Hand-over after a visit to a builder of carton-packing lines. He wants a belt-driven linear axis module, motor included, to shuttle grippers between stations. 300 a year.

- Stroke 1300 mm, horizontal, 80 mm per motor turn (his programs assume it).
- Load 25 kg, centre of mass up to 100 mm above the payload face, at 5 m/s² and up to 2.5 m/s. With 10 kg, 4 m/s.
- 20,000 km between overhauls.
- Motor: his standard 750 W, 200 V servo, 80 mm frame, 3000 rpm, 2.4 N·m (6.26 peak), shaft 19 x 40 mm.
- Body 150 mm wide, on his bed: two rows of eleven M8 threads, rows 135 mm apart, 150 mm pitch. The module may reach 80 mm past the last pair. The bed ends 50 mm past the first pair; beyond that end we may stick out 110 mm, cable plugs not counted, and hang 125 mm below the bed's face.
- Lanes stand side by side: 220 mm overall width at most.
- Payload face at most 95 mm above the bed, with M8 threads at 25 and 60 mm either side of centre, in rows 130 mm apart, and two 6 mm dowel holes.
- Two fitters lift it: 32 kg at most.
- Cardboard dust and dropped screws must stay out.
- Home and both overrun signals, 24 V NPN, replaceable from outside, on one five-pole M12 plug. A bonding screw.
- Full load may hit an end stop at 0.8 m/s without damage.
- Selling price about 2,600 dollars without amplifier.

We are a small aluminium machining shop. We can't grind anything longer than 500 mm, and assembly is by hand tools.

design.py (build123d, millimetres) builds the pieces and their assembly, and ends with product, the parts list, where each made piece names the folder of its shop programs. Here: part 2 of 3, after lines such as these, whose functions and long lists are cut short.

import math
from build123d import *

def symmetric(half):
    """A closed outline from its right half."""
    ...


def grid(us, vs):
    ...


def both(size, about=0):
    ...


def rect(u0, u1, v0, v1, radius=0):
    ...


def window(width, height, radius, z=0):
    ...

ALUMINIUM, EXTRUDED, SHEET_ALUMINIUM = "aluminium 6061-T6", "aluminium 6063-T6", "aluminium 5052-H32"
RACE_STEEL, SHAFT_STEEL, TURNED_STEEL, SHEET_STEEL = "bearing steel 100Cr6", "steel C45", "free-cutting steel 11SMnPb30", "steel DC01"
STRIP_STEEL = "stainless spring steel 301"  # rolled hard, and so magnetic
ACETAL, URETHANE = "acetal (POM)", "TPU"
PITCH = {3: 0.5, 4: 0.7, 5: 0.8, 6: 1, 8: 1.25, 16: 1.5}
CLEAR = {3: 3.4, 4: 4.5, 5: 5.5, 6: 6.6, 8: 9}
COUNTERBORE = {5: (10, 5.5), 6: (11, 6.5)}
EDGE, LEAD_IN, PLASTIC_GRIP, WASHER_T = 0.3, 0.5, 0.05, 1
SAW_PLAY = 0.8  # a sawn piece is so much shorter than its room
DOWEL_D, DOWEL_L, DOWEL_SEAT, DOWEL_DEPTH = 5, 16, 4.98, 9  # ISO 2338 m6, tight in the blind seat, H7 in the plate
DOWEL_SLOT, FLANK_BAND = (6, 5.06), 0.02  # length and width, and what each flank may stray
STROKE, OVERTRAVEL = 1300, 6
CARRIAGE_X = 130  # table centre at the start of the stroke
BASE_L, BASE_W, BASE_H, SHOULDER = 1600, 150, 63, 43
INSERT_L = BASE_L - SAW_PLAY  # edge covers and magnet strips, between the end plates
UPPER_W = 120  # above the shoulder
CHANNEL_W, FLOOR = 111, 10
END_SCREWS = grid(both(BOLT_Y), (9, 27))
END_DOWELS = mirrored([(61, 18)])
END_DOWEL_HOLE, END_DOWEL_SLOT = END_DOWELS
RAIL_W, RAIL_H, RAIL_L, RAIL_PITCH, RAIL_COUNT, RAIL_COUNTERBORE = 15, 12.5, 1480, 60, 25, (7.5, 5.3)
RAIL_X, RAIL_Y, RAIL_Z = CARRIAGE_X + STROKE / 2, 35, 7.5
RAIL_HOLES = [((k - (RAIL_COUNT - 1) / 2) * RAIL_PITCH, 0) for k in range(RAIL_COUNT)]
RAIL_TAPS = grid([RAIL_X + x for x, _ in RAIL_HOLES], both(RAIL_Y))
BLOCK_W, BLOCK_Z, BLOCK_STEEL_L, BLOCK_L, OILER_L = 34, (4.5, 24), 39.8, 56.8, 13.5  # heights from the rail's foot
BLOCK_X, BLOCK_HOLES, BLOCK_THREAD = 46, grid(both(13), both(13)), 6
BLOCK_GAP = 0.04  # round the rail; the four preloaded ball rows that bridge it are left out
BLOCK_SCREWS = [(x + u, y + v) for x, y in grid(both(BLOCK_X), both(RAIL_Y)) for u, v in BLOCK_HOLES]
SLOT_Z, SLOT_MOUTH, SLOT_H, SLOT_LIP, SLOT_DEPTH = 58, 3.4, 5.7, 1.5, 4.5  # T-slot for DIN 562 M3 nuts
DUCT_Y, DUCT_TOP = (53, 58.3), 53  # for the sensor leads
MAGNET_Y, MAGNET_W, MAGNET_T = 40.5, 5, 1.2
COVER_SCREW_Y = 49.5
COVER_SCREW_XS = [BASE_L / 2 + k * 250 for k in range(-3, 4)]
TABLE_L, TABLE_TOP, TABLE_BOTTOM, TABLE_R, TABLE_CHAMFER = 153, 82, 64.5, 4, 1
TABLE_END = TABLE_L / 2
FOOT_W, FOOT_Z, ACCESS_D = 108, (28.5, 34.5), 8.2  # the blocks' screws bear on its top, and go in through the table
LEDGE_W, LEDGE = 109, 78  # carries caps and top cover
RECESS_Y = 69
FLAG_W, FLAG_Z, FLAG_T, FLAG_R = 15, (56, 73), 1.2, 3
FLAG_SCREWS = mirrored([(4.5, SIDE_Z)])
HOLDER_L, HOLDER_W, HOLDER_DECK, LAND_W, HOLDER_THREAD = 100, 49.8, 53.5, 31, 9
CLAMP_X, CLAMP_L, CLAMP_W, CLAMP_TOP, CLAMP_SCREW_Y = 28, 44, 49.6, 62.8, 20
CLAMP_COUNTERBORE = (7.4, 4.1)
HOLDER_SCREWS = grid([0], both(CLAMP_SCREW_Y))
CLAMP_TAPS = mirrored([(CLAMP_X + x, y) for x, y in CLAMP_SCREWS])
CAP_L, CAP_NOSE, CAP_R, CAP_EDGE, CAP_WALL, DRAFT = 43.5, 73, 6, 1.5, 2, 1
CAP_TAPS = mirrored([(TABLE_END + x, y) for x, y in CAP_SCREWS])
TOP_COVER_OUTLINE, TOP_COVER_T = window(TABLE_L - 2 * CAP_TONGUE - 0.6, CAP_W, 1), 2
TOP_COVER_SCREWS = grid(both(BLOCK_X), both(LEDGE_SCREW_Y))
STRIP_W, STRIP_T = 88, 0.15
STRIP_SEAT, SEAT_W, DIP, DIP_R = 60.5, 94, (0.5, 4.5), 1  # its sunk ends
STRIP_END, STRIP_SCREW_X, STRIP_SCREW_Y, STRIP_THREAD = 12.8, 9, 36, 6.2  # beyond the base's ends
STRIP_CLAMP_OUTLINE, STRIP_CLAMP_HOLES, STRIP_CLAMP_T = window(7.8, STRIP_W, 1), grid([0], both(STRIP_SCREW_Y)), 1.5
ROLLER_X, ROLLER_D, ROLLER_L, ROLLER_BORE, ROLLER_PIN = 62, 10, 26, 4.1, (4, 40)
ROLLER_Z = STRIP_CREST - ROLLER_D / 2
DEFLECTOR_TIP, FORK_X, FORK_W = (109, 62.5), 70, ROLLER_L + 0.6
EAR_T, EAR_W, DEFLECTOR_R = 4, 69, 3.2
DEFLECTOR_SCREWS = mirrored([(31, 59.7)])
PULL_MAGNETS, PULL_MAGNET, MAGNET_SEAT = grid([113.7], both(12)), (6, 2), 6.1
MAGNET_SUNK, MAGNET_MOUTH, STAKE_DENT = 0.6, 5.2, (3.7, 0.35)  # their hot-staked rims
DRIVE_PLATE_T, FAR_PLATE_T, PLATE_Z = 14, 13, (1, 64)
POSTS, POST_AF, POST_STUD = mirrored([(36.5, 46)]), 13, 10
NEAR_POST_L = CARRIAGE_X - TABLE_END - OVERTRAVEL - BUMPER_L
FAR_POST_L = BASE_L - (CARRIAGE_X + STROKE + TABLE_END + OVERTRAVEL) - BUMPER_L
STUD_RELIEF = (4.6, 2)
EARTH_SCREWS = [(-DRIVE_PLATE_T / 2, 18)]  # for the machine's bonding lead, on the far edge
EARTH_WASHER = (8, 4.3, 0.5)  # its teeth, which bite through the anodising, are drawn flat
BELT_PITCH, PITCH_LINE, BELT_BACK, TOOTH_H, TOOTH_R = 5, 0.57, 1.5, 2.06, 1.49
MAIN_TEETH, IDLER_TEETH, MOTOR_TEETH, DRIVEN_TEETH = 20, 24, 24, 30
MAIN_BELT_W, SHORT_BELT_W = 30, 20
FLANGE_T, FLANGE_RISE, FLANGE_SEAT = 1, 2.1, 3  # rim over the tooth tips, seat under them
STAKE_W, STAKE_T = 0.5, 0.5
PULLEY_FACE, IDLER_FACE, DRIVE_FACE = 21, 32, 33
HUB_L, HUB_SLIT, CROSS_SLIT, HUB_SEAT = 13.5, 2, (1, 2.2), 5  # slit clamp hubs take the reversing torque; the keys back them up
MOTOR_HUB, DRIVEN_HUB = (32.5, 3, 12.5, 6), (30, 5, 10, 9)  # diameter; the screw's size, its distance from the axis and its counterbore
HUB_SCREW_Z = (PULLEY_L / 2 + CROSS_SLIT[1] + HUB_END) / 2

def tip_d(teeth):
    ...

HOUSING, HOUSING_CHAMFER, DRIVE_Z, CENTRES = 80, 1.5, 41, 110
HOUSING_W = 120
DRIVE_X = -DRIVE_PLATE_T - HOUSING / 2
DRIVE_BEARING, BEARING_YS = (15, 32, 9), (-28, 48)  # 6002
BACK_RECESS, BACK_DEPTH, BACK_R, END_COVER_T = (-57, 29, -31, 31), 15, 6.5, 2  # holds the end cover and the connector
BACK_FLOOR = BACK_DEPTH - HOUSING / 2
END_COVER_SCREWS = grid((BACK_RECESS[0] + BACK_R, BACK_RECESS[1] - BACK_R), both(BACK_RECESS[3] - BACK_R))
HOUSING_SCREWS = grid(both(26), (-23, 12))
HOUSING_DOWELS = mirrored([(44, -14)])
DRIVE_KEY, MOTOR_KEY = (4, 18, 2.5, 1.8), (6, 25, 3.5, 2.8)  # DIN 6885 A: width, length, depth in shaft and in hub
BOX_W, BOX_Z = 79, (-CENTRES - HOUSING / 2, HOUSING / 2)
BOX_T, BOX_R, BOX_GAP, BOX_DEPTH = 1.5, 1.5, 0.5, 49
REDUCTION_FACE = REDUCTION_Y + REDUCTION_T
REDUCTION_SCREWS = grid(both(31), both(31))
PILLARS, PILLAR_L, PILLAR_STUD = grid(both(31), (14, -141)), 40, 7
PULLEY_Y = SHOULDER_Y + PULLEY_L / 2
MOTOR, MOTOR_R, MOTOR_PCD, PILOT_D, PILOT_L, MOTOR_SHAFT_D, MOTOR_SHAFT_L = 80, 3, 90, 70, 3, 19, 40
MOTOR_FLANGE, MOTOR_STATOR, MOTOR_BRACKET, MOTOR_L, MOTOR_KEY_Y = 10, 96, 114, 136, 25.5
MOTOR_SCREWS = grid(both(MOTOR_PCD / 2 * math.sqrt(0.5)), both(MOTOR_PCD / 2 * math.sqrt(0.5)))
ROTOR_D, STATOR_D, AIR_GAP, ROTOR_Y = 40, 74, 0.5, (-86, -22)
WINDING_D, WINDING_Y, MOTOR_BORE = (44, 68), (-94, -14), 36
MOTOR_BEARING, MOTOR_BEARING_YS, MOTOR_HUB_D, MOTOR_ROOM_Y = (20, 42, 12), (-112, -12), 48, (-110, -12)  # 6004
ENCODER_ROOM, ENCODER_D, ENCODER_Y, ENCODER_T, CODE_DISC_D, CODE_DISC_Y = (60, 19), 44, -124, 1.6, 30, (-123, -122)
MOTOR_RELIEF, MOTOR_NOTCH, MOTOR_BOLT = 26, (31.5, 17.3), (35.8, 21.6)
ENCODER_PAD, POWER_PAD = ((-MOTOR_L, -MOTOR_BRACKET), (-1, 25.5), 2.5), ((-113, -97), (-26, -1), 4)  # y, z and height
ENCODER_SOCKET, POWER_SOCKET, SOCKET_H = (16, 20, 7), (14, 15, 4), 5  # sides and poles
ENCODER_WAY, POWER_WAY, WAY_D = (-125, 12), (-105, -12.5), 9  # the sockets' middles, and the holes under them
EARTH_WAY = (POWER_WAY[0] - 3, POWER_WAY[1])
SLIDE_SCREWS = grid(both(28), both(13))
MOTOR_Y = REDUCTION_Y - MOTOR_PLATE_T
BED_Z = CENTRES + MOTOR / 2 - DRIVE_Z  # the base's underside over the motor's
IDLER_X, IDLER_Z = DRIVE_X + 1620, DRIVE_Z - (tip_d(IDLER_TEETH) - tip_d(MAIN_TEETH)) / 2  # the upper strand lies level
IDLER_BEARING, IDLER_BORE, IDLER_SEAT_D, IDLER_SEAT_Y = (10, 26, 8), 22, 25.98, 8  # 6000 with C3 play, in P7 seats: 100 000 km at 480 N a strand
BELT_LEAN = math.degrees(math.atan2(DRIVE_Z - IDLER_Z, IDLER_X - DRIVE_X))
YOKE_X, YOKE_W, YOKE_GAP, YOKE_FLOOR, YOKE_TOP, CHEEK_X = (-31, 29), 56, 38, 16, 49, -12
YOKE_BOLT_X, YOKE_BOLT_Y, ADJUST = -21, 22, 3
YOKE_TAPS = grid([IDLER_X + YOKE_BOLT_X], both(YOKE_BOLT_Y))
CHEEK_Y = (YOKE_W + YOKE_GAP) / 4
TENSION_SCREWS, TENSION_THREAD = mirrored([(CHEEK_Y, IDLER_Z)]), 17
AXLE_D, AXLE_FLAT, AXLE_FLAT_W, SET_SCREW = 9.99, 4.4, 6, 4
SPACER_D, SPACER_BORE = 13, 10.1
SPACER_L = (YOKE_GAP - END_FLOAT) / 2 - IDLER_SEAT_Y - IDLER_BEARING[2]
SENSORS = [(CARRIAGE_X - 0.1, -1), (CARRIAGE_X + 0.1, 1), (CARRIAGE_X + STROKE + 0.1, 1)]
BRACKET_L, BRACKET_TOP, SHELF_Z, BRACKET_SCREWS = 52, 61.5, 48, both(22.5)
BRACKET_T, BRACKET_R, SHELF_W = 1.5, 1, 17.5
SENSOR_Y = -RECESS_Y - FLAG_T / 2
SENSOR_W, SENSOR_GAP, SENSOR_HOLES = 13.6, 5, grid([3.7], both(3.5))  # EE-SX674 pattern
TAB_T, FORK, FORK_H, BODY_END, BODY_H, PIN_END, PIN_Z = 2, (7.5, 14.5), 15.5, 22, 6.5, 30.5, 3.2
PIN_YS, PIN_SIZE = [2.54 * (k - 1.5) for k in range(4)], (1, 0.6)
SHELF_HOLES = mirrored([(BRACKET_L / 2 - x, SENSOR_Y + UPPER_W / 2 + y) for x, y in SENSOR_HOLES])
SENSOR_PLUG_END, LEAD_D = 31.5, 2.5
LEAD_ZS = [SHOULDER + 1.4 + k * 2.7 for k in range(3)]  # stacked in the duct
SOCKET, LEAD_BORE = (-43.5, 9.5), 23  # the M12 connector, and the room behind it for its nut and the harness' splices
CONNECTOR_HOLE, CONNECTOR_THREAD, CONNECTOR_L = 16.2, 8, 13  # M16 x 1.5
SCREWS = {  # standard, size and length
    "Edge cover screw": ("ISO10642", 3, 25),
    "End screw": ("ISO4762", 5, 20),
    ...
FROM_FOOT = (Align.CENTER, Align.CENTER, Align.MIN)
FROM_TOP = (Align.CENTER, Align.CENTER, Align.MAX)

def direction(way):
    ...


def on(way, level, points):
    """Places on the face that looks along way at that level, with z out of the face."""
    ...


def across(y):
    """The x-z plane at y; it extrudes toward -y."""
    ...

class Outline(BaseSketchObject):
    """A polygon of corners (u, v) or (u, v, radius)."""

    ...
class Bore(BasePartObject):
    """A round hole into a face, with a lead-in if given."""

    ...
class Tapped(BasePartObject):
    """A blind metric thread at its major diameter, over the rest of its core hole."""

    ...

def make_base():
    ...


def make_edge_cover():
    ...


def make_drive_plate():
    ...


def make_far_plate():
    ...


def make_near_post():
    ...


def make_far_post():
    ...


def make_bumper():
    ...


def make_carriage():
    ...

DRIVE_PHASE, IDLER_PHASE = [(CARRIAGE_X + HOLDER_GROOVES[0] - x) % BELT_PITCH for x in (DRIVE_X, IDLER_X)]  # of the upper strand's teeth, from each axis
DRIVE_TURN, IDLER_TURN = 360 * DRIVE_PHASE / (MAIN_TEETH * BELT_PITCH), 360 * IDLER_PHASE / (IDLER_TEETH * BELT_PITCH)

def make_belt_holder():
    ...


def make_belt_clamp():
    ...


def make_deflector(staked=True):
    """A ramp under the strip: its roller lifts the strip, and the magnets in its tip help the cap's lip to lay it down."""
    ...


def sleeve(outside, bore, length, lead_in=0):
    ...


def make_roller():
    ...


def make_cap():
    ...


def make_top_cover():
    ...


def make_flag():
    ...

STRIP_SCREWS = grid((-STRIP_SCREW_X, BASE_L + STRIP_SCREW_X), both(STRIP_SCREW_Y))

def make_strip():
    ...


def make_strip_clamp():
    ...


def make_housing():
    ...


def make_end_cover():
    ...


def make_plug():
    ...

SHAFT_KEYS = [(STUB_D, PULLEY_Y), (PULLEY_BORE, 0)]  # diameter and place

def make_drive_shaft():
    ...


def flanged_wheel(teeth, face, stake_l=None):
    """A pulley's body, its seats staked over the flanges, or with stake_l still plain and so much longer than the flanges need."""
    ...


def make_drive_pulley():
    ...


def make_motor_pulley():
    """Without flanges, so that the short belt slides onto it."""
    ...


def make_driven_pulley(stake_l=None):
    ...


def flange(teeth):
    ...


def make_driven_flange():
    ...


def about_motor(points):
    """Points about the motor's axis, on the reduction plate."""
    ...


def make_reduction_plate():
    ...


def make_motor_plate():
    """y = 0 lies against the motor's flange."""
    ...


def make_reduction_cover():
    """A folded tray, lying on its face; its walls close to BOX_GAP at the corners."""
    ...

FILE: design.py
# ---------------------------------------------------------------- idler unit

def make_idler(stake_l=None):
    end = IDLER_FACE / 2 + FLANGE_T + (stake_l or STAKE_T)
    with BuildPart() as idler:
        add(flanged_wheel(IDLER_TEETH, IDLER_FACE, stake_l))
        with Locations(*on("+Z", end, [(0, 0)]), *on("-Z", -end, [(0, 0)])):
            Bore(IDLER_SEAT_D, end - IDLER_SEAT_Y, EDGE)
            Bore(IDLER_BORE, end)
    return idler.part


def make_idler_flange():
    return flange(IDLER_TEETH)


def make_yoke():
    """x = 0 is the idler's axis."""
    with BuildPart() as yoke:
        with BuildSketch(Plane.XZ):
            Outline([(YOKE_X[0], FLOOR), (YOKE_X[1], FLOOR), (YOKE_X[1], YOKE_TOP), (CHEEK_X, YOKE_TOP), (CHEEK_X, YOKE_FLOOR), (YOKE_X[0], YOKE_FLOOR)])
        extrude(amount=YOKE_W / 2, both=True)
        with BuildSketch(Plane.XY.offset(YOKE_FLOOR)):
            Outline(rect(*YOKE_X, *both(YOKE_GAP / 2)))
        extrude(amount=YOKE_TOP - YOKE_FLOOR, mode=Mode.SUBTRACT)
        with BuildSketch(Plane.XY.offset(FLOOR)):
            with Locations(*grid([YOKE_BOLT_X], both(YOKE_BOLT_Y))):
                SlotCenterToCenter(2 * ADJUST, CLEAR[5])
        extrude(amount=YOKE_FLOOR - FLOOR, mode=Mode.SUBTRACT)
        with Locations(*on("+Y", YOKE_W / 2, [(0, IDLER_Z)])):
            Bore(IDLER_BEARING[0], YOKE_W, EDGE)
        with Locations(*on("+X", YOKE_X[1], TENSION_SCREWS)):
            Tapped(5, TENSION_THREAD)
        with Locations(*on("+Z", YOKE_TOP, [(0, CHEEK_Y)])):
            Bore(SET_SCREW, YOKE_TOP - IDLER_Z)
    return yoke.part


def make_axle():
    with BuildPart() as axle:
        Cylinder(AXLE_D / 2, YOKE_W)
        chamfer(axle.edges().filter_by(GeomType.CIRCLE), LEAD_IN)
        with Locations((0, -AXLE_FLAT, CHEEK_Y)):
            Box(AXLE_D, AXLE_D, AXLE_FLAT_W, align=(Align.CENTER, Align.MAX, Align.CENTER), mode=Mode.SUBTRACT)
    return axle.part


def make_spacer():
    return sleeve(SPACER_D, SPACER_BORE, SPACER_L)


def make_bracket():
    """x = 0 is its middle, and y = 0 lies against the edge cover."""
    under = SHELF_Z - BRACKET_T
    with BuildPart() as bracket:
        with BuildSketch(Plane.YZ):
            Outline([(0, BRACKET_TOP), (-BRACKET_T, BRACKET_TOP), (-BRACKET_T, SHELF_Z, BRACKET_R), (-SHELF_W, SHELF_Z), (-SHELF_W, under), (0, under, BRACKET_R + BRACKET_T)])
        extrude(amount=BRACKET_L / 2, both=True)
        with Locations(*on("-Y", -BRACKET_T, grid(BRACKET_SCREWS, [SLOT_Z]))):
            Bore(CLEAR[3], BRACKET_T)
        with Locations(*on("+Z", SHELF_Z, SHELF_HOLES)):
            Bore(CLEAR[3], BRACKET_T)
    return bracket.part


# ---------------------------------------------------------------- bought parts

def make_screw(standard, size, length):
    """The shank points to -z from the face that bears on the work."""
    radius, cap = size / 2, {3: 5.5, 4: 7, 5: 8.5, 6: 10}[size] / 2
    head, key, key_depth = {
        "ISO4762": ([(radius, 0), (cap, 0), (cap, 0.9 * size), (0.9 * cap, size)], max(size - 1, 2.5), 0.55 * size),
        "ISO7380": ([(radius, 0), (0.95 * size, 0), (0.95 * size, 0.08 * size), (0.8 * size, 0.3 * size), (0.45 * size, 0.55 * size)], (size + 1) / 2, 0.33 * size),
        "ISO10642": ([(radius, -0.62 * size), (1.12 * size, 0)], (size + 1) / 2, 0.44 * size),
        "ISO4026": ([(radius, 0)], radius, 0.39 * size)}[standard]
    with BuildPart() as screw:
        with BuildSketch(Plane.XZ):
            Outline([(0, -length), (0.38 * size, -length), (radius, 0.12 * size - length), *head, (0, head[-1][1])])
        revolve(axis=Axis.Z)
        with BuildSketch(Plane.XY.offset(head[-1][1])):
            RegularPolygon(key / 2, 6, major_radius=False)
        extrude(amount=-key_depth, mode=Mode.SUBTRACT)
    return screw.part


def make_pin(d, length):
    with BuildPart() as pin:
        Cylinder(d / 2, length, align=FROM_FOOT)
        chamfer(pin.edges().filter_by(GeomType.CIRCLE), 0.1 * min(d, length))
    return pin.part


def make_washer():
    return sleeve(10, 5.3, WASHER_T)


def make_earth_washer():
    return sleeve(*EARTH_WASHER)


def make_nut():
    with BuildPart() as nut:
        with BuildSketch():
            RegularPolygon(2.75, 6, major_radius=False)
            Circle(1.5, mode=Mode.SUBTRACT)
        extrude(amount=2.4)
    return nut.part


def make_slot_nut():
    with BuildPart() as nut:
        Box(5.5, 5.5, 1.8, align=FROM_TOP)
        Bore(3, 1.8)
    return nut.part


def make_inner_ring(bore, outside, width):
    return sleeve(bore + 0.32 * (outside - bore), bore, width)


def make_outer_ring(bore, outside, width):
    return sleeve(outside, bore + 0.32 * (outside - bore) + 0.5, width, EDGE)


def make_key(width, length, *_):
    with BuildPart() as key:
        with BuildSketch(Plane.YZ):
            SlotOverall(length, width, rotation=90)
        extrude(amount=width)
    return key.part


def make_pillar():
    with BuildPart() as pillar:
        with BuildSketch():
            RegularPolygon(3.5, 6, major_radius=False, rotation=30)
        extrude(amount=PILLAR_L)
        Cylinder(2, PILLAR_STUD, align=FROM_TOP)
        with Locations((0, 0, PILLAR_L)):
            Bore(4, 10)
    return pillar.part


def rail_section():
    half, neck = RAIL_W / 2, RAIL_W / 2 - 1.8
    return symmetric([(half - LEAD_IN, 0), (half, LEAD_IN), (half, 3.2), (neck, 5), (neck, 7), (half, 8.8), (half, RAIL_H - 1.8), (neck, RAIL_H)])


def make_rail():
    with BuildPart() as rail:
        with BuildSketch(Plane.YZ):
            Outline(rail_section())
        extrude(amount=RAIL_L / 2, both=True)
        with Locations(*on("+Z", RAIL_H, RAIL_HOLES)):
            Bore(CLEAR[4], RAIL_H)
            Bore(*RAIL_COUNTERBORE)
    return rail.part


def make_block():
    """z = 0 is the rail's foot. The steel body lies between two end caps with their seals; the oil cartridge is on -x, the grease nipple on +x."""
    (bottom, top), end = BLOCK_Z, BLOCK_L / 2
    with BuildPart() as block:
        with BuildSketch(Plane.YZ):
            Outline(rect(*both(BLOCK_W / 2), bottom, top, LEAD_IN))
        extrude(amount=BLOCK_STEEL_L / 2, both=True)
        with BuildSketch(Plane.YZ.offset(end)):
            Outline(rect(*both(BLOCK_W / 2 - EDGE), bottom, top - LEAD_IN, 1.5))
        extrude(amount=-BLOCK_L - OILER_L)
        with BuildSketch(Plane.YZ):
            Outline(rail_section())
            offset(amount=BLOCK_GAP, kind=Kind.INTERSECTION)
        extrude(amount=BLOCK_L, both=True, mode=Mode.SUBTRACT)
        with Locations(*on("+X", end, [(0, top - 5.5)])):
            Cylinder(3, 3, align=FROM_FOOT)
            Cylinder(2, 5.7, align=FROM_FOOT)
        with Locations(*on("+Z", top, BLOCK_HOLES)):
            Bore(4, BLOCK_THREAD)
    return block.part


def make_magnet_strip():
    with BuildPart() as magnet:
        Box(INSERT_L, MAGNET_W, MAGNET_T, align=(Align.MIN, Align.CENTER, Align.MAX))
    return magnet.part


def belt_line(first, second, centres, rise):
    """The loop that lies rise over the tips of two pulleys, from the far side of the second, which lies along +x."""
    r1, r2 = tip_d(first) / 2 + rise, tip_d(second) / 2 + rise
    lean = math.asin((r1 - r2) / centres)
    (ax, ay), (bx, by) = (r1 * math.sin(lean), r1 * math.cos(lean)), (centres + r2 * math.sin(lean), r2 * math.cos(lean))
    with BuildLine(mode=Mode.PRIVATE) as loop:
        RadiusArc((centres + r2, 0), (bx, by), -r2)
        Line((bx, by), (ax, ay))
        ThreePointArc((ax, ay), (-r1, 0), (ax, -ay))
        Line((ax, -ay), (bx, -by))
        RadiusArc((bx, -by), (centres + r2, 0), -r2)
    return loop.wire()


def belt(first, second, centres, width, phase=0):
    pitch_line = belt_line(first, second, centres, PITCH_LINE)
    count = round(pitch_line.length / BELT_PITCH)
    start = pitch_line.param_at_point((centres + tip_d(second) / 2 + PITCH_LINE, 0))
    places = [(start + (k + phase / BELT_PITCH) / count) % 1 for k in range(count)]
    with BuildPart() as piece:
        with BuildSketch():
            make_face(belt_line(first, second, centres, BELT_BACK))
            make_face(belt_line(first, second, centres, 0), mode=Mode.SUBTRACT)
            with Locations(*[Pos(pitch_line @ u) * Rot(Z=pitch_line.tangent_angle_at(u)) for u in places]), Locations((0, PITCH_LINE + TOOTH_H - TOOTH_R)):
                Circle(TOOTH_R)
        extrude(amount=width / 2, both=True)
    return piece.part


def make_main_belt():
    wrap = math.radians(BELT_LEAN) * (tip_d(IDLER_TEETH) / 2 + PITCH_LINE)
    return belt(MAIN_TEETH, IDLER_TEETH, math.hypot(IDLER_X - DRIVE_X, DRIVE_Z - IDLER_Z), MAIN_BELT_W, IDLER_PHASE - wrap)


def make_short_belt():
    return belt(DRIVEN_TEETH, MOTOR_TEETH, CENTRES, SHORT_BELT_W)


def motor_section():
    """The frame, its corners relieved for the flange screws."""
    with BuildSketch() as section:
        Rectangle(MOTOR, MOTOR)
        with PolarLocations(0, 4):
            Outline(rect(MOTOR_RELIEF, MOTOR, MOTOR_RELIEF, MOTOR, 5.8), mode=Mode.SUBTRACT)
    return section.sketch


def socket_pad(ys, zs, height):
    with BuildPart() as pad:
        with BuildSketch(Plane.YZ.offset(-MOTOR / 2)):
            Outline(rect(*ys, *zs, 1))
        extrude(amount=-height)
    return pad.part


def make_motor():
    """y = 0 is the flange's face; the body lies toward -y."""
    (rear, front), seat, hub, wall = MOTOR_BEARING_YS, MOTOR_BEARING[1] / 2, MOTOR_HUB_D / 2, STATOR_D / 2
    with BuildPart() as motor:
        with BuildSketch(across(0)):
            RectangleRounded(MOTOR, MOTOR, MOTOR_R)
            with Locations(*MOTOR_SCREWS):
                Circle(CLEAR[6] / 2, mode=Mode.SUBTRACT)
        extrude(amount=MOTOR_FLANGE)
        extrude(across(0) * motor_section(), MOTOR_BRACKET)
        with BuildSketch(across(-MOTOR_BRACKET)):  # heads of the through bolts
            with PolarLocations(0, 4), Locations(MOTOR_BOLT):
                Circle(3)
                RegularPolygon(1.5, 6, mode=Mode.SUBTRACT)
        extrude(amount=3)
        with BuildSketch(across(-2 * MOTOR_FLANGE), across(-MOTOR_STATOR)):  # seams at the stator's ends
            Rectangle(MOTOR, MOTOR)
            Rectangle(MOTOR - 1, MOTOR - 1, mode=Mode.SUBTRACT)
        extrude(amount=0.6, mode=Mode.SUBTRACT)
        add(socket_pad(*POWER_PAD))
        with Locations(*on("-X", -MOTOR / 2 - POWER_PAD[2], [POWER_WAY])):
            Bore(WAY_D, MOTOR / 2 - hub)
        with Locations(*on("+Y", PILOT_L, [(0, 0)])):
            Cylinder((PILOT_D - 0.02) / 2, PILOT_L, align=FROM_TOP)
            Bore(MOTOR_BORE, PILOT_L + MOTOR_BRACKET)
        with BuildSketch():
            Outline([(0, rear), (seat, rear), (seat, rear + MOTOR_BEARING[2]), (hub, rear + MOTOR_BEARING[2]), (hub, MOTOR_ROOM_Y[0]), (wall, MOTOR_ROOM_Y[0]),
                     (wall, MOTOR_ROOM_Y[1]), (seat, front), (seat, 0), (0, 0)])
        revolve(axis=Axis.Y, mode=Mode.SUBTRACT)
    return motor.part


def make_stator():
    with BuildPart() as stator:
        with BuildSketch():
            Outline(rect(ROTOR_D / 2 + AIR_GAP, STATOR_D / 2, *ROTOR_Y))
            Outline(rect(WINDING_D[0] / 2, WINDING_D[1] / 2, *WINDING_Y, 3))
        revolve(axis=Axis.Y)
    return stator.part


def make_motor_shaft():
    """The shaft with its magnet rotor."""
    width, length, depth, _ = MOTOR_KEY
    stub, journal, (rear, front) = (MOTOR_SHAFT_D - 0.02) / 2, MOTOR_BEARING[0] / 2, MOTOR_BEARING_YS
    with BuildPart() as shaft:
        with BuildSketch(Plane.XZ):
            Outline([(0, 0), (stub, 0), (stub, MOTOR_SHAFT_L - LEAD_IN), (stub - LEAD_IN, MOTOR_SHAFT_L), (0, MOTOR_SHAFT_L)])
            Outline(rect(0, journal, CODE_DISC_Y[0], 0))
            Outline(rect(0, journal + 2, rear + MOTOR_BEARING[2], front))
            Outline(rect(0, ROTOR_D / 2, *ROTOR_Y))
        revolve(axis=Axis.Z)
        with BuildSketch(Plane.YZ.offset(MOTOR_SHAFT_D / 2 - depth)):
            with Locations((0, MOTOR_KEY_Y)):
                SlotOverall(length, width, rotation=90)
        extrude(amount=depth, mode=Mode.SUBTRACT)
    return shaft.part


def make_code_disc():
    return sleeve(CODE_DISC_D, MOTOR_BEARING[0], CODE_DISC_Y[1] - CODE_DISC_Y[0])


def make_encoder():
    """Its board, on three posts over the code disc."""
    with BuildPart() as encoder:
        with BuildSketch(across(ENCODER_Y)):
            Circle(ENCODER_D / 2)
        extrude(amount=ENCODER_T)
        with BuildSketch(across(-MOTOR_BRACKET)):
            with PolarLocations((ENCODER_D + CODE_DISC_D) / 4, 3):
                Circle(2.5)
        extrude(amount=-MOTOR_BRACKET - ENCODER_Y)
    return encoder.part


def make_encoder_cover():
    half = MOTOR / 2
    with BuildPart() as cover:
        with BuildSketch(across(-MOTOR_BRACKET)):
            add(motor_section())
            with PolarLocations(0, 4):
                Outline(rect(MOTOR_NOTCH[0], MOTOR, MOTOR_NOTCH[1], half, 2.5), mode=Mode.SUBTRACT)
            with PolarLocations(0, 3, -90, 270):
                Outline(rect(MOTOR_NOTCH[0], MOTOR, -half, -MOTOR_NOTCH[1], 2.5), mode=Mode.SUBTRACT)
        extrude(amount=MOTOR_L - MOTOR_BRACKET)
        add(socket_pad(*ENCODER_PAD))
        with Locations(*on("+Y", -MOTOR_BRACKET, [(0, 0)])):
            Bore(*ENCODER_ROOM)
        with Locations(*on("-X", -half - ENCODER_PAD[2], [ENCODER_WAY])):
            Bore(WAY_D, half)
    return cover.part


def make_socket(width, height, poles):
    """Keyed by one round corner."""
    room = window(width - 3, height - 3, 0)
    with BuildPart() as socket:
        with BuildSketch():
            RectangleRounded(width, height, 1)
        extrude(amount=SOCKET_H)
        with BuildSketch(Plane.XY.offset(SOCKET_H)):
            Outline([(*room[0][:2], 4), *room[1:]])
            with PolarLocations(width / 4, poles):
                Circle(0.6, mode=Mode.SUBTRACT)
        extrude(amount=1 - SOCKET_H, mode=Mode.SUBTRACT)
    return socket.part


def make_sensor():
    """x = 0 is the end of its mounting tab."""
    with BuildPart() as sensor:
        with BuildSketch(Plane.XZ):
            Outline([(0, 0), (BODY_END, 0), (BODY_END, BODY_H), (FORK[1], BODY_H), (FORK[1], FORK_H), (FORK[0], FORK_H), (FORK[0], TAB_T), (0, TAB_T)])
        extrude(amount=SENSOR_W / 2, both=True)
        with Locations((sum(FORK) / 2, 0, BODY_H)):
            Box(FORK[1] - FORK[0], SENSOR_GAP, FORK_H, align=FROM_FOOT, mode=Mode.SUBTRACT)
        with BuildSketch(Plane.YZ.offset(BODY_END)):
            with Locations(*grid(PIN_YS, [PIN_Z])):
                Rectangle(*PIN_SIZE)
        extrude(amount=PIN_END - BODY_END)
        with Locations(*on("+Z", TAB_T, SENSOR_HOLES)):
            Bore(CLEAR[3], TAB_T)
    return sensor.part


def make_sensor_plug():
    with BuildPart() as plug:
        with BuildSketch(Plane.YZ.offset(BODY_END)):
            Outline(symmetric([(6.5, PIN_Z - 2), (6.5, PIN_Z + 2, 1)]))
        extrude(amount=SENSOR_PLUG_END - BODY_END)
        add(make_sensor(), mode=Mode.SUBTRACT)
    return plug.part


def make_connector():
    """M12 panel plug, five pins, A-coded, on an M16 x 1.5 thread; the live side is the cable's."""
    with BuildPart() as connector:
        with BuildSketch():
            RegularPolygon(9, 6, major_radius=False)
        extrude(amount=3)
        Cylinder(6, CONNECTOR_L, align=FROM_FOOT)
        Cylinder(8, CONNECTOR_THREAD, align=FROM_TOP)
        with BuildSketch(Plane.XY.offset(CONNECTOR_L)):
            Circle(4.2)
            Circle(0.5, mode=Mode.SUBTRACT)
            with PolarLocations(2.5, 4, 45):
                Circle(0.5, mode=Mode.SUBTRACT)
            with Locations((0, 4.2)):
                Circle(0.9, mode=Mode.SUBTRACT)
        extrude(amount=-8, mode=Mode.SUBTRACT)
    return connector.part


def make_connector_nut():
    with BuildPart() as nut:
        with BuildSketch():
            RegularPolygon(9.5, 6, major_radius=False)
            Circle(8, mode=Mode.SUBTRACT)
        extrude(amount=3)
    return nut.part


# ---------------------------------------------------------------- assembly

if __name__ == "__main__":
    ALONG_Y, ABOUT = Rot(-90, 0, 0), Rot(0, 0, 180)
    bed = Pos(0, 0, BED_Z)
    table = bed * Pos(CARRIAGE_X, 0, 0)
    table_ends = (table, table * ABOUT)
    far_end = bed * Pos(BASE_L, 0, 0)
    head = bed * Pos(DRIVE_X, 0, DRIVE_Z)
    motor_face = head * Pos(0, MOTOR_Y, -CENTRES)
    drive_axis, motor_axis, idler_axis = head * ALONG_Y, head * Pos(0, 0, -CENTRES) * ALONG_Y, bed * Pos(IDLER_X, 0, IDLER_Z) * ALONG_Y
    driven_seat, motor_seat = drive_axis * Pos(0, 0, PULLEY_Y), motor_axis * Pos(0, 0, PULLEY_Y) * Rot(180, 0, 0)
    sensor_feet = [bed * Pos(x, SENSOR_Y, SHELF_Z) * Rot(0, 0, 90 - 90 * way) for x, way in SENSORS]
    brackets = [bed * Pos(x + way * BRACKET_L / 2, -UPPER_W / 2, 0) for x, way in SENSORS]
    idler_seats = (-IDLER_SEAT_Y - IDLER_BEARING[2], IDLER_SEAT_Y)
    screw = {name: make_screw(*size) for name, size in SCREWS.items()}

    def at(frame, places, piece):
        return [frame * place * piece for place in places]

    def each(frames, places, piece):
        return [frame * place * piece for frame in frames for place in places]

    def along(*zs):
        return [Pos(0, 0, z) for z in zs]

    def flanges(middle, face):
        return along(middle - face / 2 - FLANGE_T, middle + face / 2)

    def key_seat(shaft_d, key):
        return shaft_d / 2 - key[2]

    def in_hub(hub):
        return on("-Y", -HUB_SEAT, [(-hub[2], HUB_SCREW_Z)])

    assembly = Compound(children=[
        bed * make_base(),  # Base-1
        *at(bed, on("+Z", RAIL_Z, grid([RAIL_X], both(RAIL_Y))), make_rail()),  # Guide rail
        *at(bed, on("+Z", RAIL_Z + RAIL_H - RAIL_COUNTERBORE[1], RAIL_TAPS), screw["Rail screw"]),  # Rail screw
        *each((bed, far_end * ABOUT), along(0), make_edge_cover()),  # Edge cover
        *at(bed, on("+Z", BASE_H, grid(COVER_SCREW_XS, both(COVER_SCREW_Y))), screw["Edge cover screw"]),  # Edge cover screw
        *at(bed, on("+Z", BASE_H, grid([SAW_PLAY / 2], (MAGNET_Y, -MAGNET_Y))), make_magnet_strip()),  # Magnet strip
        bed * make_drive_plate(),  # Drive plate-1
        far_end * make_far_plate(),  # Far plate-1
        *at(bed, on("-X", DOWEL_L / 2, END_DOWELS) + on("+X", BASE_L - DOWEL_L / 2, END_DOWELS), make_pin(DOWEL_D, DOWEL_L)),  # Dowel
        *at(head, on("+X", (HOUSING - DOWEL_L) / 2, HOUSING_DOWELS), make_pin(DOWEL_D, DOWEL_L)),  # Dowel
        *at(bed, on("-X", COUNTERBORE[5][1] - DRIVE_PLATE_T, END_SCREWS), screw["End screw"]),  # End screw
        *at(far_end, on("+X", FAR_PLATE_T - COUNTERBORE[5][1], END_SCREWS), screw["End screw"]),  # End screw
        *at(bed, on("+Y", BASE_W / 2, EARTH_SCREWS), make_earth_washer()),  # Earth washer
        *at(bed, on("+Y", BASE_W / 2 + EARTH_WASHER[2], EARTH_SCREWS), screw["Earth screw"]),  # Earth screw
        *at(bed, on("+X", 0, POSTS), make_near_post()),  # Near post
        *at(far_end, on("-X", 0, POSTS), make_far_post()),  # Far post
        *at(bed, on("+X", NEAR_POST_L, POSTS) + on("-X", BASE_L - FAR_POST_L, POSTS), make_bumper()),  # Bumper
        bed * make_strip(),  # Sealing strip-1
        *at(bed, on("+Z", STRIP_SEAT + STRIP_T, grid((-STRIP_SCREW_X, BASE_L + STRIP_SCREW_X), [0])), make_strip_clamp()),  # Strip clamp
        *at(bed, on("+Z", STRIP_SEAT + STRIP_T + STRIP_CLAMP_T, STRIP_SCREWS), screw["Strip screw"]),  # Strip screw

        table * make_carriage(),  # Carriage-1
        *each(table_ends, on("+Z", RAIL_Z, grid([BLOCK_X], both(RAIL_Y))), make_block()),  # Guide block
        *at(table, on("+Z", FOOT_Z[1], BLOCK_SCREWS), screw["Block screw"]),  # Block screw
        table * make_belt_holder(),  # Belt holder-1
        *each(table_ends, [Pos(CLAMP_X, 0, 0)], make_belt_clamp()),  # Belt clamp
        *at(table, on("+Z", HOLDER_DECK, HOLDER_SCREWS), screw["Holder screw"]),  # Holder screw

        *at(table, on("+Z", CLAMP_TOP - CLAMP_COUNTERBORE[1], CLAMP_TAPS), screw["Clamp screw"]),  # Clamp screw
        *each(table_ends, along(0), make_deflector()),  # Deflector
        *each(table_ends, on("+X", TABLE_END + EAR_T, DEFLECTOR_SCREWS), screw["Deflector screw"]),  # Deflector screw
        *each(table_ends, on("+Z", DEFLECTOR_TIP[1] - MAGNET_SUNK - PULL_MAGNET[1], PULL_MAGNETS), make_pin(*PULL_MAGNET)),  # Pull magnet
        *each(table_ends, on("+Y", -ROLLER_L / 2, [(ROLLER_X, ROLLER_Z)]), make_roller()),  # Roller
        *each(table_ends, on("+Y", -ROLLER_PIN[1] / 2, [(ROLLER_X, ROLLER_Z)]), make_pin(*ROLLER_PIN)),  # Roller pin
        *each(table_ends, [Pos(TABLE_END, 0, 0)], make_cap()),  # Cap
        table * Pos(0, 0, LEDGE) * make_top_cover(),  # Top cover-1
        *at(table, on("+Z", LEDGE + CAP_WALL, CAP_TAPS) + on("+Z", LEDGE + TOP_COVER_T, TOP_COVER_SCREWS), screw["Ledge screw"]),  # Ledge screw
        table * across(-RECESS_Y).location * make_flag(),  # Flag-1
        *at(table, on("-Y", -RECESS_Y - FLAG_T, FLAG_SCREWS), screw["Flag screw"]),  # Flag screw

        head * make_housing(),  # Housing-1
        *at(head, on("+X", -DRIVE_X - COUNTERBORE[6][1], HOUSING_SCREWS), screw["Housing screw"]),  # Housing screw
        drive_axis * Pos(0, 0, -HOUSING_W / 2) * make_plug(),  # Shaft plug-1
        drive_axis * make_drive_shaft(),  # Drive shaft-1
        drive_axis * make_drive_pulley(),  # Drive pulley-1
        *at(drive_axis, along(*BEARING_YS), make_inner_ring(*DRIVE_BEARING)),  # Drive bearing inner
        *at(drive_axis, along(*BEARING_YS), make_outer_ring(*DRIVE_BEARING)),  # Drive bearing outer
        head * make_reduction_plate(),  # Reduction plate-1
        *at(head, on("+Y", REDUCTION_FACE, REDUCTION_SCREWS), screw["Reduction screw"]),  # Reduction screw
        *at(drive_axis, [Pos(key_seat(d, DRIVE_KEY), 0, z) for d, z in SHAFT_KEYS], make_key(*DRIVE_KEY)),  # Drive key
        driven_seat * make_driven_pulley(),  # Driven pulley-1
        *at(drive_axis, flanges(PULLEY_Y, PULLEY_FACE), make_driven_flange()),  # Driven flange
        *at(driven_seat, in_hub(DRIVEN_HUB), screw["Driven hub screw"]),  # Driven hub screw
        motor_face * make_motor_plate(),  # Motor plate-1
        *at(head, on("+Y", REDUCTION_FACE, about_motor(SLIDE_SCREWS)), make_washer()),  # Washer
        *at(head, on("+Y", REDUCTION_FACE + WASHER_T, about_motor(SLIDE_SCREWS)), screw["Motor plate screw"]),  # Motor plate screw
        motor_face * make_motor(),  # Servo motor-1
        motor_face * ALONG_Y * make_motor_shaft(),  # Servo shaft-1
        motor_face * make_stator(),  # Servo stator-1
        *at(motor_face * ALONG_Y, along(*MOTOR_BEARING_YS), make_inner_ring(*MOTOR_BEARING)),  # Servo bearing inner
        *at(motor_face * ALONG_Y, along(*MOTOR_BEARING_YS), make_outer_ring(*MOTOR_BEARING)),  # Servo bearing outer
        motor_face * ALONG_Y * Pos(0, 0, CODE_DISC_Y[0]) * make_code_disc(),  # Code disc-1
        motor_face * make_encoder(),  # Encoder board-1
        motor_face * make_encoder_cover(),  # Encoder cover-1
        *at(motor_face, on("-X", -MOTOR / 2 - ENCODER_PAD[2], [ENCODER_WAY]), make_socket(*ENCODER_SOCKET)),  # Encoder socket
        *at(motor_face, on("-X", -MOTOR / 2 - POWER_PAD[2], [POWER_WAY]), make_socket(*POWER_SOCKET)),  # Power socket
        *at(motor_face, on("-Y", -MOTOR_FLANGE, MOTOR_SCREWS), screw["Motor screw"]),  # Motor screw
        motor_axis * Pos(key_seat(MOTOR_SHAFT_D, MOTOR_KEY), 0, MOTOR_Y + MOTOR_KEY_Y) * make_key(*MOTOR_KEY),  # Motor key-1
        motor_seat * make_motor_pulley(),  # Motor pulley-1
        *at(motor_seat, in_hub(MOTOR_HUB), screw["Motor hub screw"]),  # Motor hub screw
        drive_axis * Pos(0, 0, PULLEY_Y) * Rot(0, 0, 90) * make_short_belt(),  # Short belt-1
        *at(head, on("+Y", REDUCTION_FACE, PILLARS), make_pillar()),  # Pillar
        head * Pos(0, 0, sum(BOX_Z) / 2) * across(REDUCTION_FACE + PILLAR_L + BOX_T).location * make_reduction_cover(),  # Reduction cover-1
        *at(head, on("+Y", REDUCTION_FACE + PILLAR_L + BOX_T, PILLARS), screw["Reduction cover screw"]),  # Reduction cover screw

        drive_axis * Rot(0, 0, BELT_LEAN) * make_main_belt(),  # Main belt-1
        bed * Pos(IDLER_X, 0, 0) * make_yoke(),  # Yoke-1
        idler_axis * Rot(0, 0, IDLER_TURN) * make_idler(),  # Idler-1
        *at(idler_axis, flanges(0, IDLER_FACE), make_idler_flange()),  # Idler flange
        *at(idler_axis, along(*idler_seats), make_inner_ring(*IDLER_BEARING)),  # Idler bearing inner
        *at(idler_axis, along(*idler_seats), make_outer_ring(*IDLER_BEARING)),  # Idler bearing outer
        *at(idler_axis, along(-YOKE_GAP / 2, YOKE_GAP / 2 - SPACER_L), make_spacer()),  # Spacer
        idler_axis * make_axle(),  # Axle-1
        *at(bed, on("+Z", IDLER_Z + AXLE_FLAT + SCREWS["Axle set screw"][2], [(IDLER_X, CHEEK_Y)]), screw["Axle set screw"]),  # Axle set screw
        *at(bed, on("+Z", YOKE_FLOOR, YOKE_TAPS), make_washer()),  # Washer
        *at(bed, on("+Z", YOKE_FLOOR + WASHER_T, YOKE_TAPS), screw["Yoke screw"]),  # Yoke screw
        *at(far_end, on("+X", FAR_PLATE_T - COUNTERBORE[5][1], TENSION_SCREWS), screw["Tension screw"]),  # Tension screw

        *each(brackets, along(0), make_bracket()),  # Sensor bracket
        *each(brackets, on("-Y", SLOT_LIP, grid(BRACKET_SCREWS, [SLOT_Z])), make_slot_nut()),  # Slot nut
        *each(brackets, on("-Y", -BRACKET_T, grid(BRACKET_SCREWS, [SLOT_Z])), screw["Bracket screw"]),  # Bracket screw
        *each(sensor_feet, along(0), make_sensor()),  # Sensor
        *each(sensor_feet, on("+Z", TAB_T, SENSOR_HOLES), screw["Sensor screw"]),  # Sensor screw
        *each(sensor_feet, on("-Z", -BRACKET_T, SENSOR_HOLES), make_nut()),  # Sensor nut
        *each(sensor_feet, along(0), make_sensor_plug()),  # Sensor plug
        head * Plane.YZ.offset(BACK_FLOOR - END_COVER_T).location * make_end_cover(),  # End cover-1
        *at(head, on("-X", BACK_FLOOR - END_COVER_T, END_COVER_SCREWS), screw["End cover screw"]),  # End cover screw
        *at(head, on("-X", BACK_FLOOR - END_COVER_T, [SOCKET]), make_connector()),  # Connector
        *at(head, on("+X", BACK_FLOOR, [SOCKET]), make_connector_nut()),  # Connector nut
    ])

    # ------------------------------------------------------------ product

    def copies(name, last, first=1):
        return [f"{name}-{k}" for k in range(first, last + 1)]

    def world(x, y, z):
        return [x, y, z + BED_Z]

    def made(folder, material, finish="aluminium", **more):
        return {"folder": folder, "material": material, "finish": finish, **more}

    def servo(material, finish, grams):
        """A part of the bought motor."""
        return {"bought": "AC servo motor 750 W 200 V 5 A 3000 rpm, 80 frame, 17-bit encoder", "material": material, "finish": finish, "grams": grams}

    def thread(male, size, start, end):
        return {"male": male, "d": size, "pitch": PITCH[size], "from": start, "to": end}

    def axial_thread(male, size, z0, z1):
        return thread(male, size, [0, 0, z0], [0, 0, z1])

    def post_taps(x):
        return [thread(False, 6, [0, y, z], [x, y, z]) for y, z in POSTS]

    def dowel_fits(x, *slots):
        """An end plate is measured from its inner face, its round dowel hole and a flank of that pair's slot."""
        flanks = [[x, y, flank] for y, z in slots for flank in both(DOWEL_SLOT[1] / 2, z)]
        return {"datums": [[0, 0, FLOOR], [x, *END_DOWEL_HOLE], flanks[0]], "features": [{"at": flank, "place": FLANK_BAND} for flank in flanks]}

    def hinge(name, carrier, x, y, z):
        return {"name": name, "type": "hinge", "on": carrier, "moves": name, "at": world(x, y, z), "axis": [0, 1, 0]}

    def put(names, way=None, travel=40):
        names = [names] if isinstance(names, str) else names
        return {"put": names, "from": direction(way), "travel": travel} if way else {"put": names}

    def bearing(name, k):
        return [f"{name} bearing inner-{k}", f"{name} bearing outer-{k}"]

    def flanged(wheel, ring):
        return [put(f"{wheel}-1"), put(f"{ring}-1", "-Y"), put(f"{ring}-2", "+Y")]

    def lead(x, way, level):
        """A sensor's lead: in through the slit short of the next bed bolt, up to its level in the duct, and through the drive head to the connector."""
        back, lying, pins = [-1, 0, 0], LEAD_ZS[0], SHELF_Z + PIN_Z
        duct, wide = -DUCT_Y[0] - 1.7, SENSOR_Y - 2
        end, radius = x + way * (BRACKET_L - 1), (duct - wide) / 2
        points = [((x + way * SENSOR_PLUG_END, SENSOR_Y, pins), [way, 0, 0]), ((end, wide, SHELF_Z + 1.5), [way, 0, 0])]
        if way > 0:
            points += [((end + radius + 1, wide + radius, lying + 0.4), [0, 1, -0.2]), ((end, duct, lying), back), ((end - 40, duct, level), back)]
        else:
            points += [((end - 14, wide + radius - 1, lying + 0.2), [-1, 1, -0.1]), ((end - 32, duct, level), back)]
        raised = DRIVE_Z + SOCKET[1] + level - LEAD_ZS[1]
        points += [((2, duct, level), back), ((-DRIVE_PLATE_T - 2, duct + 3.5, raised), back), ((DRIVE_X, SOCKET[0], raised), back),
                   ((DRIVE_X + BACK_FLOOR - END_COVER_T + CONNECTOR_THREAD, SOCKET[0], raised), back)]
        return {"d": LEAD_D, "finish": "black rubber", "through": [["frame", world(*p), heading] for p, heading in points]}

    def motor_lead(d, pad, way, radius, y, heading, finish="black rubber"):
        """From the back of a socket to its end in the motor, at that radius and y."""
        height = DRIVE_Z - CENTRES + way[1]
        start, end = (DRIVE_X - MOTOR / 2 - pad[2], MOTOR_Y + way[0]), (DRIVE_X - math.sqrt(radius ** 2 - way[1] ** 2), MOTOR_Y + y)
        return {"d": d, "finish": finish, "through": [["frame", world(*start, height), [1, 0, 0]], ["frame", world(*end, height), heading]]}

    LEAD = MAIN_TEETH * BELT_PITCH * MOTOR_TEETH / DRIVEN_TEETH  # mm a motor turn
    MOTOR_RATED, MOTOR_PEAK, MOTOR_RPM, PAYLOAD_KG = 2.4, 6.26, 3000, 25  # N m
    THRUST = 0.96 * 2 * math.pi * 1000 / LEAD  # N for each N m, after the two belts' losses

    product = {
        "name": "Belt-driven linear axis, 150 wide, 1300 stroke",
        "yearly": 300,
        "pieces": {
            # The drawings have every milled edge broken by EDGE before anodising; many are drawn sharp here
            "Base": made("base", EXTRUDED),
            "Edge cover": made("edge_cover", EXTRUDED),
            "Drive plate": made("drive_plate", ALUMINIUM, threads=post_taps(-DRIVE_PLATE_T)),
            "Far plate": made("far_plate", ALUMINIUM, threads=post_taps(FAR_PLATE_T)),
            "Near post": made("near_post", TURNED_STEEL, "zinc steel", threads=[axial_thread(True, 6, -STUD_RELIEF[1], -POST_STUD)]),
            "Far post": made("far_post", TURNED_STEEL, "zinc steel", threads=[axial_thread(True, 6, -STUD_RELIEF[1], -POST_STUD)]),
            "Bumper": made("bumper", URETHANE, "black rubber"),
            "Sealing strip": made("strip", STRIP_STEEL, "stainless steel", flexible=True),
            "Strip clamp": made("strip_clamp", SHEET_STEEL, "zinc steel"),
            "Carriage": made("carriage", EXTRUDED),
            "Belt holder": made("belt_holder", ALUMINIUM),
            "Belt clamp": made("belt_clamp", ALUMINIUM),
            "Deflector": made("deflector", ACETAL, "white plastic", set=True),
            "Roller": made("roller", ACETAL, "white plastic"),
            "Cap": made("cap", ACETAL, "white plastic"),
            "Top cover": made("top_cover", SHEET_ALUMINIUM),
            "Flag": made("flag", SHEET_STEEL, "zinc steel"),
            "Housing": made("housing", ALUMINIUM),
            "End cover": made("end_cover", SHEET_ALUMINIUM),
            "Shaft plug": made("plug", ALUMINIUM),
            "Drive shaft": made("drive_shaft", SHAFT_STEEL, "blackened steel"),
            "Drive pulley": made("drive_pulley", ALUMINIUM),
            "Reduction plate": made("reduction_plate", ALUMINIUM),
            "Motor plate": made("motor_plate", ALUMINIUM),
            "Reduction cover": made("reduction_cover", SHEET_ALUMINIUM),
            "Driven pulley": made("driven_pulley", ALUMINIUM, set=True),
            "Driven flange": made("driven_flange", SHEET_STEEL, "zinc steel"),
            "Motor pulley": made("motor_pulley", ALUMINIUM),
            "Yoke": made("yoke", ALUMINIUM),
            "Idler": made("idler", ALUMINIUM, set=True),
            "Idler flange": made("idler_flange", SHEET_STEEL, "zinc steel"),
            "Spacer": made("spacer", TURNED_STEEL, "blackened steel"),
            "Axle": made("axle", SHAFT_STEEL, "blackened steel"),
            "Sensor bracket": made("bracket", SHEET_STEEL, "zinc steel"),

            "Servo motor": servo(ALUMINIUM, "light grey paint", 620),
            "Servo stator": servo("electrical steel and copper", "copper", 1650),
            "Servo shaft": servo(SHAFT_STEEL, "steel", 900),
            "Servo bearing inner": servo(RACE_STEEL, "steel", 22),
            "Servo bearing outer": servo(RACE_STEEL, "steel", 47),
            "Code disc": servo("glass", "clear", 1),
            "Encoder board": servo("FR4", "green plastic", 20),
            "Encoder cover": servo(ALUMINIUM, "light grey paint", 170),
            "Encoder socket": servo("PBT-GF30", "light grey plastic", 3),
            "Power socket": servo("PBT-GF30", "light grey plastic", 3),
            "Main belt": {"bought": "timing belt HTD 5M, 30 wide, polyurethane with steel cords, cut to 3350", "finish": "white rubber", "material": URETHANE, "grams": 410},
            "Short belt": {"bought": "timing belt HTD 355-5M-20", "finish": "black rubber", "material": "rubber CR", "grams": 28},
            "Guide rail": {"bought": f"profile guide rail EGR15U, {RAIL_L} long, class H", "finish": "steel", "material": RACE_STEEL, "grams": 1820},
            # The cartridges oil the blocks for the sealing strip's life, and are refilled when it is changed
            "Guide block": {"bought": "guide block EGH15CA with oil cartridge, light preload, class H, C 7.8 kN, 5 m/s", "finish": "steel", "material": RACE_STEEL, "grams": 160,
                            "threads": [thread(False, 4, [x, y, BLOCK_Z[1]], [x, y, BLOCK_Z[1] - BLOCK_THREAD]) for x, y in BLOCK_HOLES]},
            "Magnet strip": {"bought": "self-adhesive magnet strip 5 x 1.2", "finish": "black plastic", "material": "bonded ferrite", "grams": 35},
            "Sensor": {"bought": "slot photo sensor EE-SX674, NPN, 24 V 35 mA", "finish": "light grey plastic", "material": "PBT-GF30", "grams": 3},
            "Sensor plug": {"bought": "keyed 4-pole plug for slot sensors, 2.54 pitch", "finish": "light grey plastic", "material": "PA6", "grams": 1},
            "Connector": {"bought": "M12 panel plug, 5 pins, A-coded, 60 V 4 A", "finish": "nickel", "material": "brass C360", "grams": 18,
                          "threads": [axial_thread(True, 16, 0, -CONNECTOR_THREAD)]},
            "Connector nut": {"bought": "lock nut M16 x 1.5 for panel plugs", "finish": "nickel", "material": "brass C360", "grams": 3, "threads": [axial_thread(False, 16, 0, 3)]},
            "Pillar": {"bought": f"hexagon spacer M4 x {PILLAR_L}, male and female", "finish": "zinc steel", "material": TURNED_STEEL, "grams": 12,
                       "threads": [axial_thread(True, 4, 0, -PILLAR_STUD), axial_thread(False, 4, PILLAR_L, PILLAR_L - 10)]},
            "Slot nut": {"bought": "square nut DIN 562 M3", "finish": "zinc steel", "material": "mild steel S235", "grams": 0.4, "threads": [axial_thread(False, 3, 0, -1.8)]},
            "Drive key": {"bought": "parallel key DIN 6885 A 4x4x18", "finish": "steel", "material": SHAFT_STEEL, "grams": 2},
            "Motor key": {"bought": "parallel key DIN 6885 A 6x6x25", "finish": "steel", "material": SHAFT_STEEL, "grams": 7},
            "Drive bearing inner": {"bought": "BEARING 6002"},
            "Drive bearing outer": {"bought": "BEARING 6002"},
            "Idler bearing inner": {"bought": "BEARING 6000"},
            "Idler bearing outer": {"bought": "BEARING 6000"},
            "Pull magnet": {"bought": "MAGNET {}x{}".format(*PULL_MAGNET)},
            "Dowel": {"bought": f"ISO2338 {DOWEL_D}x{DOWEL_L}"},
            "Roller pin": {"bought": "ISO2338 {}x{}".format(*ROLLER_PIN)},
            "Washer": {"bought": "ISO7089 M5"},
            "Earth washer": {"bought": "serrated washer DIN 6798 A 4.3", "finish": "zinc steel", "material": "spring steel", "grams": 0.1},
            "Sensor nut": {"bought": "ISO4032 M3", "finish": "zinc steel"},
            **{name: {"bought": f"{standard} M{size}x{length}", "finish": "zinc steel"} for name, (standard, size, length) in SCREWS.items()},
        },
        "bodies": {
            "frame": ["Base-1"],
            "carriage": [copy for name, count in {
                "Carriage": 1, "Guide block": 4, "Block screw": 16, "Belt holder": 1, "Belt clamp": 2, "Holder screw": 2, "Clamp screw": 8, "Deflector": 2,
                "Deflector screw": 4, "Pull magnet": 4, "Roller pin": 2, "Cap": 2, "Top cover": 1, "Ledge screw": 8, "Flag": 1, "Flag screw": 2,
            }.items() for copy in copies(name, count)],
            "drive shaft": ["Drive shaft-1", "Drive pulley-1", *copies("Drive bearing inner", 2), *copies("Drive key", 2), "Driven pulley-1", *copies("Driven flange", 2), "Driven hub screw-1"],
            "rotor": ["Servo shaft-1", "Code disc-1", *copies("Servo bearing inner", 2), "Motor key-1", "Motor pulley-1", "Motor hub screw-1"],
            "idler": ["Idler-1", *copies("Idler flange", 2), *copies("Idler bearing outer", 2)],
            "far roller": ["Roller-1"],
            "near roller": ["Roller-2"],
        },
        # The set screw, posts, sensor nuts and the carriage's screws go in with medium thread locker; it is not listed as glue
        "joins": [
            *[[f"Magnet strip-{k}", f"Edge cover-{k}", "glue"] for k in (1, 2)],
            *[[name, "Base-1", "press"] for name in copies("Dowel", 4)],
            *[[name, "Housing-1", "press"] for name in (*copies("Dowel", 6, 5), "Shaft plug-1")],
            *[[name, post, "press"] for name, post in zip(copies("Bumper", 4), copies("Near post", 2) + copies("Far post", 2))],
            *[[name, "Drive shaft-1", "press"] for name in (*copies("Drive bearing inner", 2), "Drive pulley-1")],
            ["Driven pulley-1", "Drive shaft-1", "clamp"], ["Motor pulley-1", "Servo shaft-1", "clamp"],
            *[[name, "Idler-1", "press"] for name in copies("Idler bearing outer", 2)],
            *[[f"Roller pin-{k}", f"Deflector-{k}", "press"] for k in (1, 2)],
            *[[f"Pull magnet-{k}", f"Deflector-{(k + 1) // 2}", "stake"] for k in (1, 2, 3, 4)],
            *[[f"Sensor plug-{k}", f"Sensor-{k}", "press"] for k in (1, 2, 3)],  # pushed on by hand and held by its contacts
            *[[wheel, f"{ring}-{k}", "stake"] for k in (1, 2) for wheel, ring in (("Driven pulley-1", "Driven flange"), ("Idler-1", "Idler flange"))],
        ],
        "joints": [
            {"name": "stroke", "type": "slide", "on": "frame", "moves": "carriage", "at": world(CARRIAGE_X, 0, RAIL_Z + RAIL_H), "axis": [1, 0, 0], "range": [-OVERTRAVEL, STROKE + OVERTRAVEL]},
            hinge("drive shaft", "frame", DRIVE_X, 0, DRIVE_Z),
            hinge("rotor", "frame", DRIVE_X, MOTOR_Y, DRIVE_Z - CENTRES),
            hinge("idler", "frame", IDLER_X, 0, IDLER_Z),
            hinge("far roller", "carriage", CARRIAGE_X + ROLLER_X, 0, ROLLER_Z),
            hinge("near roller", "carriage", CARRIAGE_X - ROLLER_X, 0, ROLLER_Z),
        ],
        # The limit sensors stop the axis at its homing speed, 0.25 m/s. A pair of bumpers takes 14 J in 5 mm, the full load at 1 m/s.
        # Faster moves are allowed only after homing, within the amplifier's position limits.
        "stops": [
            {"joint": "stroke", "at": -OVERTRAVEL, "between": ["Carriage-1", "Bumper-1"]},
            {"joint": "stroke", "at": STROKE + OVERTRAVEL, "between": ["Carriage-1", "Bumper-3"]},
        ],
        "couples": [
            {"follows": "drive shaft", "drive": "stroke", "ratio": 360 / (MAIN_TEETH * BELT_PITCH), "between": ["Drive pulley-1", "Belt holder-1"], "belt": "Main belt-1"},
            {"follows": "idler", "drive": "drive shaft", "ratio": MAIN_TEETH / IDLER_TEETH, "between": ["Idler-1", "Drive pulley-1"], "belt": "Main belt-1"},
            {"follows": "rotor", "drive": "drive shaft", "ratio": DRIVEN_TEETH / MOTOR_TEETH, "between": ["Motor pulley-1", "Driven pulley-1"], "belt": "Short belt-1"},
        ],  # the two rollers are turned by the strip that they run under; they are left free
        "bends": [["Sealing strip-1", name] for name in (*copies("Roller", 2), *copies("Roller pin", 2), *copies("Deflector", 2), *copies("Cap", 2), "Carriage-1")],
        # The full payload is moved at 5 m/s2, up to 2.5 m/s, with soft gains and a braking resistor: it has 31 times the rotor's inertia. Top speed is for 10 kg, 14 times.
        "drives": [{"joint": "stroke", "by": ["Servo stator-1", "Servo shaft-1"], "rated": int(MOTOR_RATED * THRUST), "peak": int(MOTOR_PEAK * THRUST),
                    "speed": MOTOR_RPM / 60 * LEAD, "brake": False}],
        "tools": [{"on": "Carriage-1", "at": world(CARRIAGE_X, 0, TABLE_TOP), "payload_kg": PAYLOAD_KG}],
        # Rails, both from the cabinet, which is left out:
        #   200 V three-phase from the servo amplifier, 5 A and 13 A peak, with earth: to the motor's power socket. The amplifier trips on overload.
        #   24 V DC, 105 mA, from the control supply: to poles 1 and 3 of the M12 plug, and by two sleeved splices behind it and the three leads to the sensors.
        # The encoder takes 5 V and sends its count by the encoder socket. The axis lies flat and has no brake.
        # Near limit, home and far limit are NPN outputs on poles 2, 4 and 5, to the amplifier's inputs; the limits conduct while lit, so a broken lead stops the axis.
        # The stop button in the cabinet brakes the axis and then opens both torque-off inputs of the amplifier.
        "cables": [
            *[lead(x, way, level) for (x, way), level in zip(SENSORS, LEAD_ZS)],
            motor_lead(3.5, POWER_PAD, POWER_WAY, sum(WINDING_D) / 4, WINDING_Y[0], [0, 1, 0]),
            motor_lead(1.8, POWER_PAD, EARTH_WAY, MOTOR_HUB_D / 2, EARTH_WAY[0], [1, 0, 0], "green and yellow plastic"),
            motor_lead(2.5, ENCODER_PAD, ENCODER_WAY, ENCODER_D / 2, ENCODER_WAY[0], [1, 0, 0]),
        ],
        "order": [
            put("Base-1"),
            put(copies("Guide rail", 2), "+Z", 50), put(copies("Rail screw", 2 * RAIL_COUNT), "+Z", 60),
            put(copies("Dowel", 2), "-X"), put(copies("Dowel", 4, 3), "+X"),
            {"group": "slider", "steps": [
                put("Carriage-1"), put(copies("Guide block", 4), "-Z"), put(copies("Block screw", 16), "+Z", 60),
                put("Belt holder-1", "+Z"), put(copies("Holder screw", 2), "+Z", 60)]},
            put("@slider", "-X", 240),
            {"group": "drive shaft", "steps": [
                put("Drive shaft-1"), put("Drive key-2", "+X"), put("Drive pulley-1", "+Y", 130),
                put(bearing("Drive", 1), "-Y"), put(bearing("Drive", 2), "+Y", 70), put("Drive key-1", "+X")]},
            {"group": "drive head", "steps": [
                put("Housing-1"), put("Shaft plug-1", "-Y"), put("@drive shaft", "+Y", 100),
                put(copies("Dowel", 6, 5), "+X"), put("Drive plate-1", "+X"), put(copies("Housing screw", 4), "+X"),
                put(copies("Near post", 2), "+X"), put(copies("Bumper", 2), "+X"), put("Earth washer-1", "+Y"), put("Earth screw-1", "+Y")]},
            put("@drive head", "-X", 70), put(copies("End screw", 4), "-X", 120),
            {"group": "idler", "steps": [*flanged("Idler", "Idler flange"), put(bearing("Idler", 1), "-Y"), put(bearing("Idler", 2), "+Y"), put("Spacer-1", "-Y"), put("Spacer-2", "+Y")]},
            {"group": "idler unit", "steps": [put("Yoke-1"), put("@idler", "+Z"), put("Axle-1", "+Y", 70), put("Axle set screw-1", "+Z")]},
            put("@idler unit", "+Z", 90), put(copies("Washer", 6, 5), "+Z", 90), put(copies("Yoke screw", 2), "+Z", 90),
            put("Reduction plate-1", "+Y", 60), put(copies("Reduction screw", 4), "+Y", 60),
            {"put": ["Main belt-1"], "in_place": "threaded"},  # through the open back of the housing, round the idler and under the carriage
            put(copies("Belt clamp", 2), "+Z"), put(copies("Clamp screw", 8), "+Z"),
            # The harness is made up on the bench. Its three plugs go ahead through housing and drive plate, and its leads are laid along the shoulder.
            {"group": "harness", "steps": [put("End cover-1"), put("Connector-1", "-X"), put("Connector nut-1", "+X")]},
            put("@harness", "-X"), put(copies("End cover screw", 4), "-X"),
            {"group": "far cover", "steps": [put("Edge cover-1"), put("Magnet strip-1", "+Z")]},
            {"group": "near cover", "steps": [put("Edge cover-2"), put("Magnet strip-2", "+Z"), put(copies("Slot nut", 4), "-X", 200), put(copies("Slot nut", 6, 5), "+X", 200)]},
            put("@far cover", "+X", BASE_L + 20), put("@near cover", "+X", BASE_L + 20),  # lengthwise, so that the duct runs on over the leads
            put(copies("Edge cover screw", 14), "+Z", 50),
            {"group": "far end", "steps": [put("Far plate-1"), put(copies("Far post", 2), "-X"), put(copies("Bumper", 4, 3), "-X")]},
            put("@far end", "+X", 110), put(copies("End screw", 8, 5), "+X"), put(copies("Tension screw", 2), "+X"),
            {"group": "motor", "steps": [
                put(["Servo motor-1", "Servo stator-1", "Servo shaft-1", *bearing("Servo", 1), *bearing("Servo", 2),
                     "Code disc-1", "Encoder board-1", "Encoder cover-1", "Encoder socket-1", "Power socket-1"]),
                put("Motor key-1", "+X"), put("Motor pulley-1", "+Y"), put("Motor hub screw-1", "-Z"),
                put("Motor plate-1", "+Y", 60), put(copies("Motor screw", 4), "-Y", 160)]},
            put("@motor", "-Y", 180), put(copies("Washer", 4), "+Y"), put(copies("Motor plate screw", 4), "+Y", 50),
            {"group": "driven pulley", "steps": flanged("Driven pulley", "Driven flange")},
            put("@driven pulley", "+Y", 50), put("Driven hub screw-1", "+Z"),
            {"put": ["Short belt-1"], "in_place": "wound"},  # with the motor slid up: laid between the driven pulley's flanges, then slid onto the motor pulley
            put(copies("Pillar", 4), "+Y"), put("Reduction cover-1", "+Y", 60), put(copies("Reduction cover screw", 4), "+Y"),
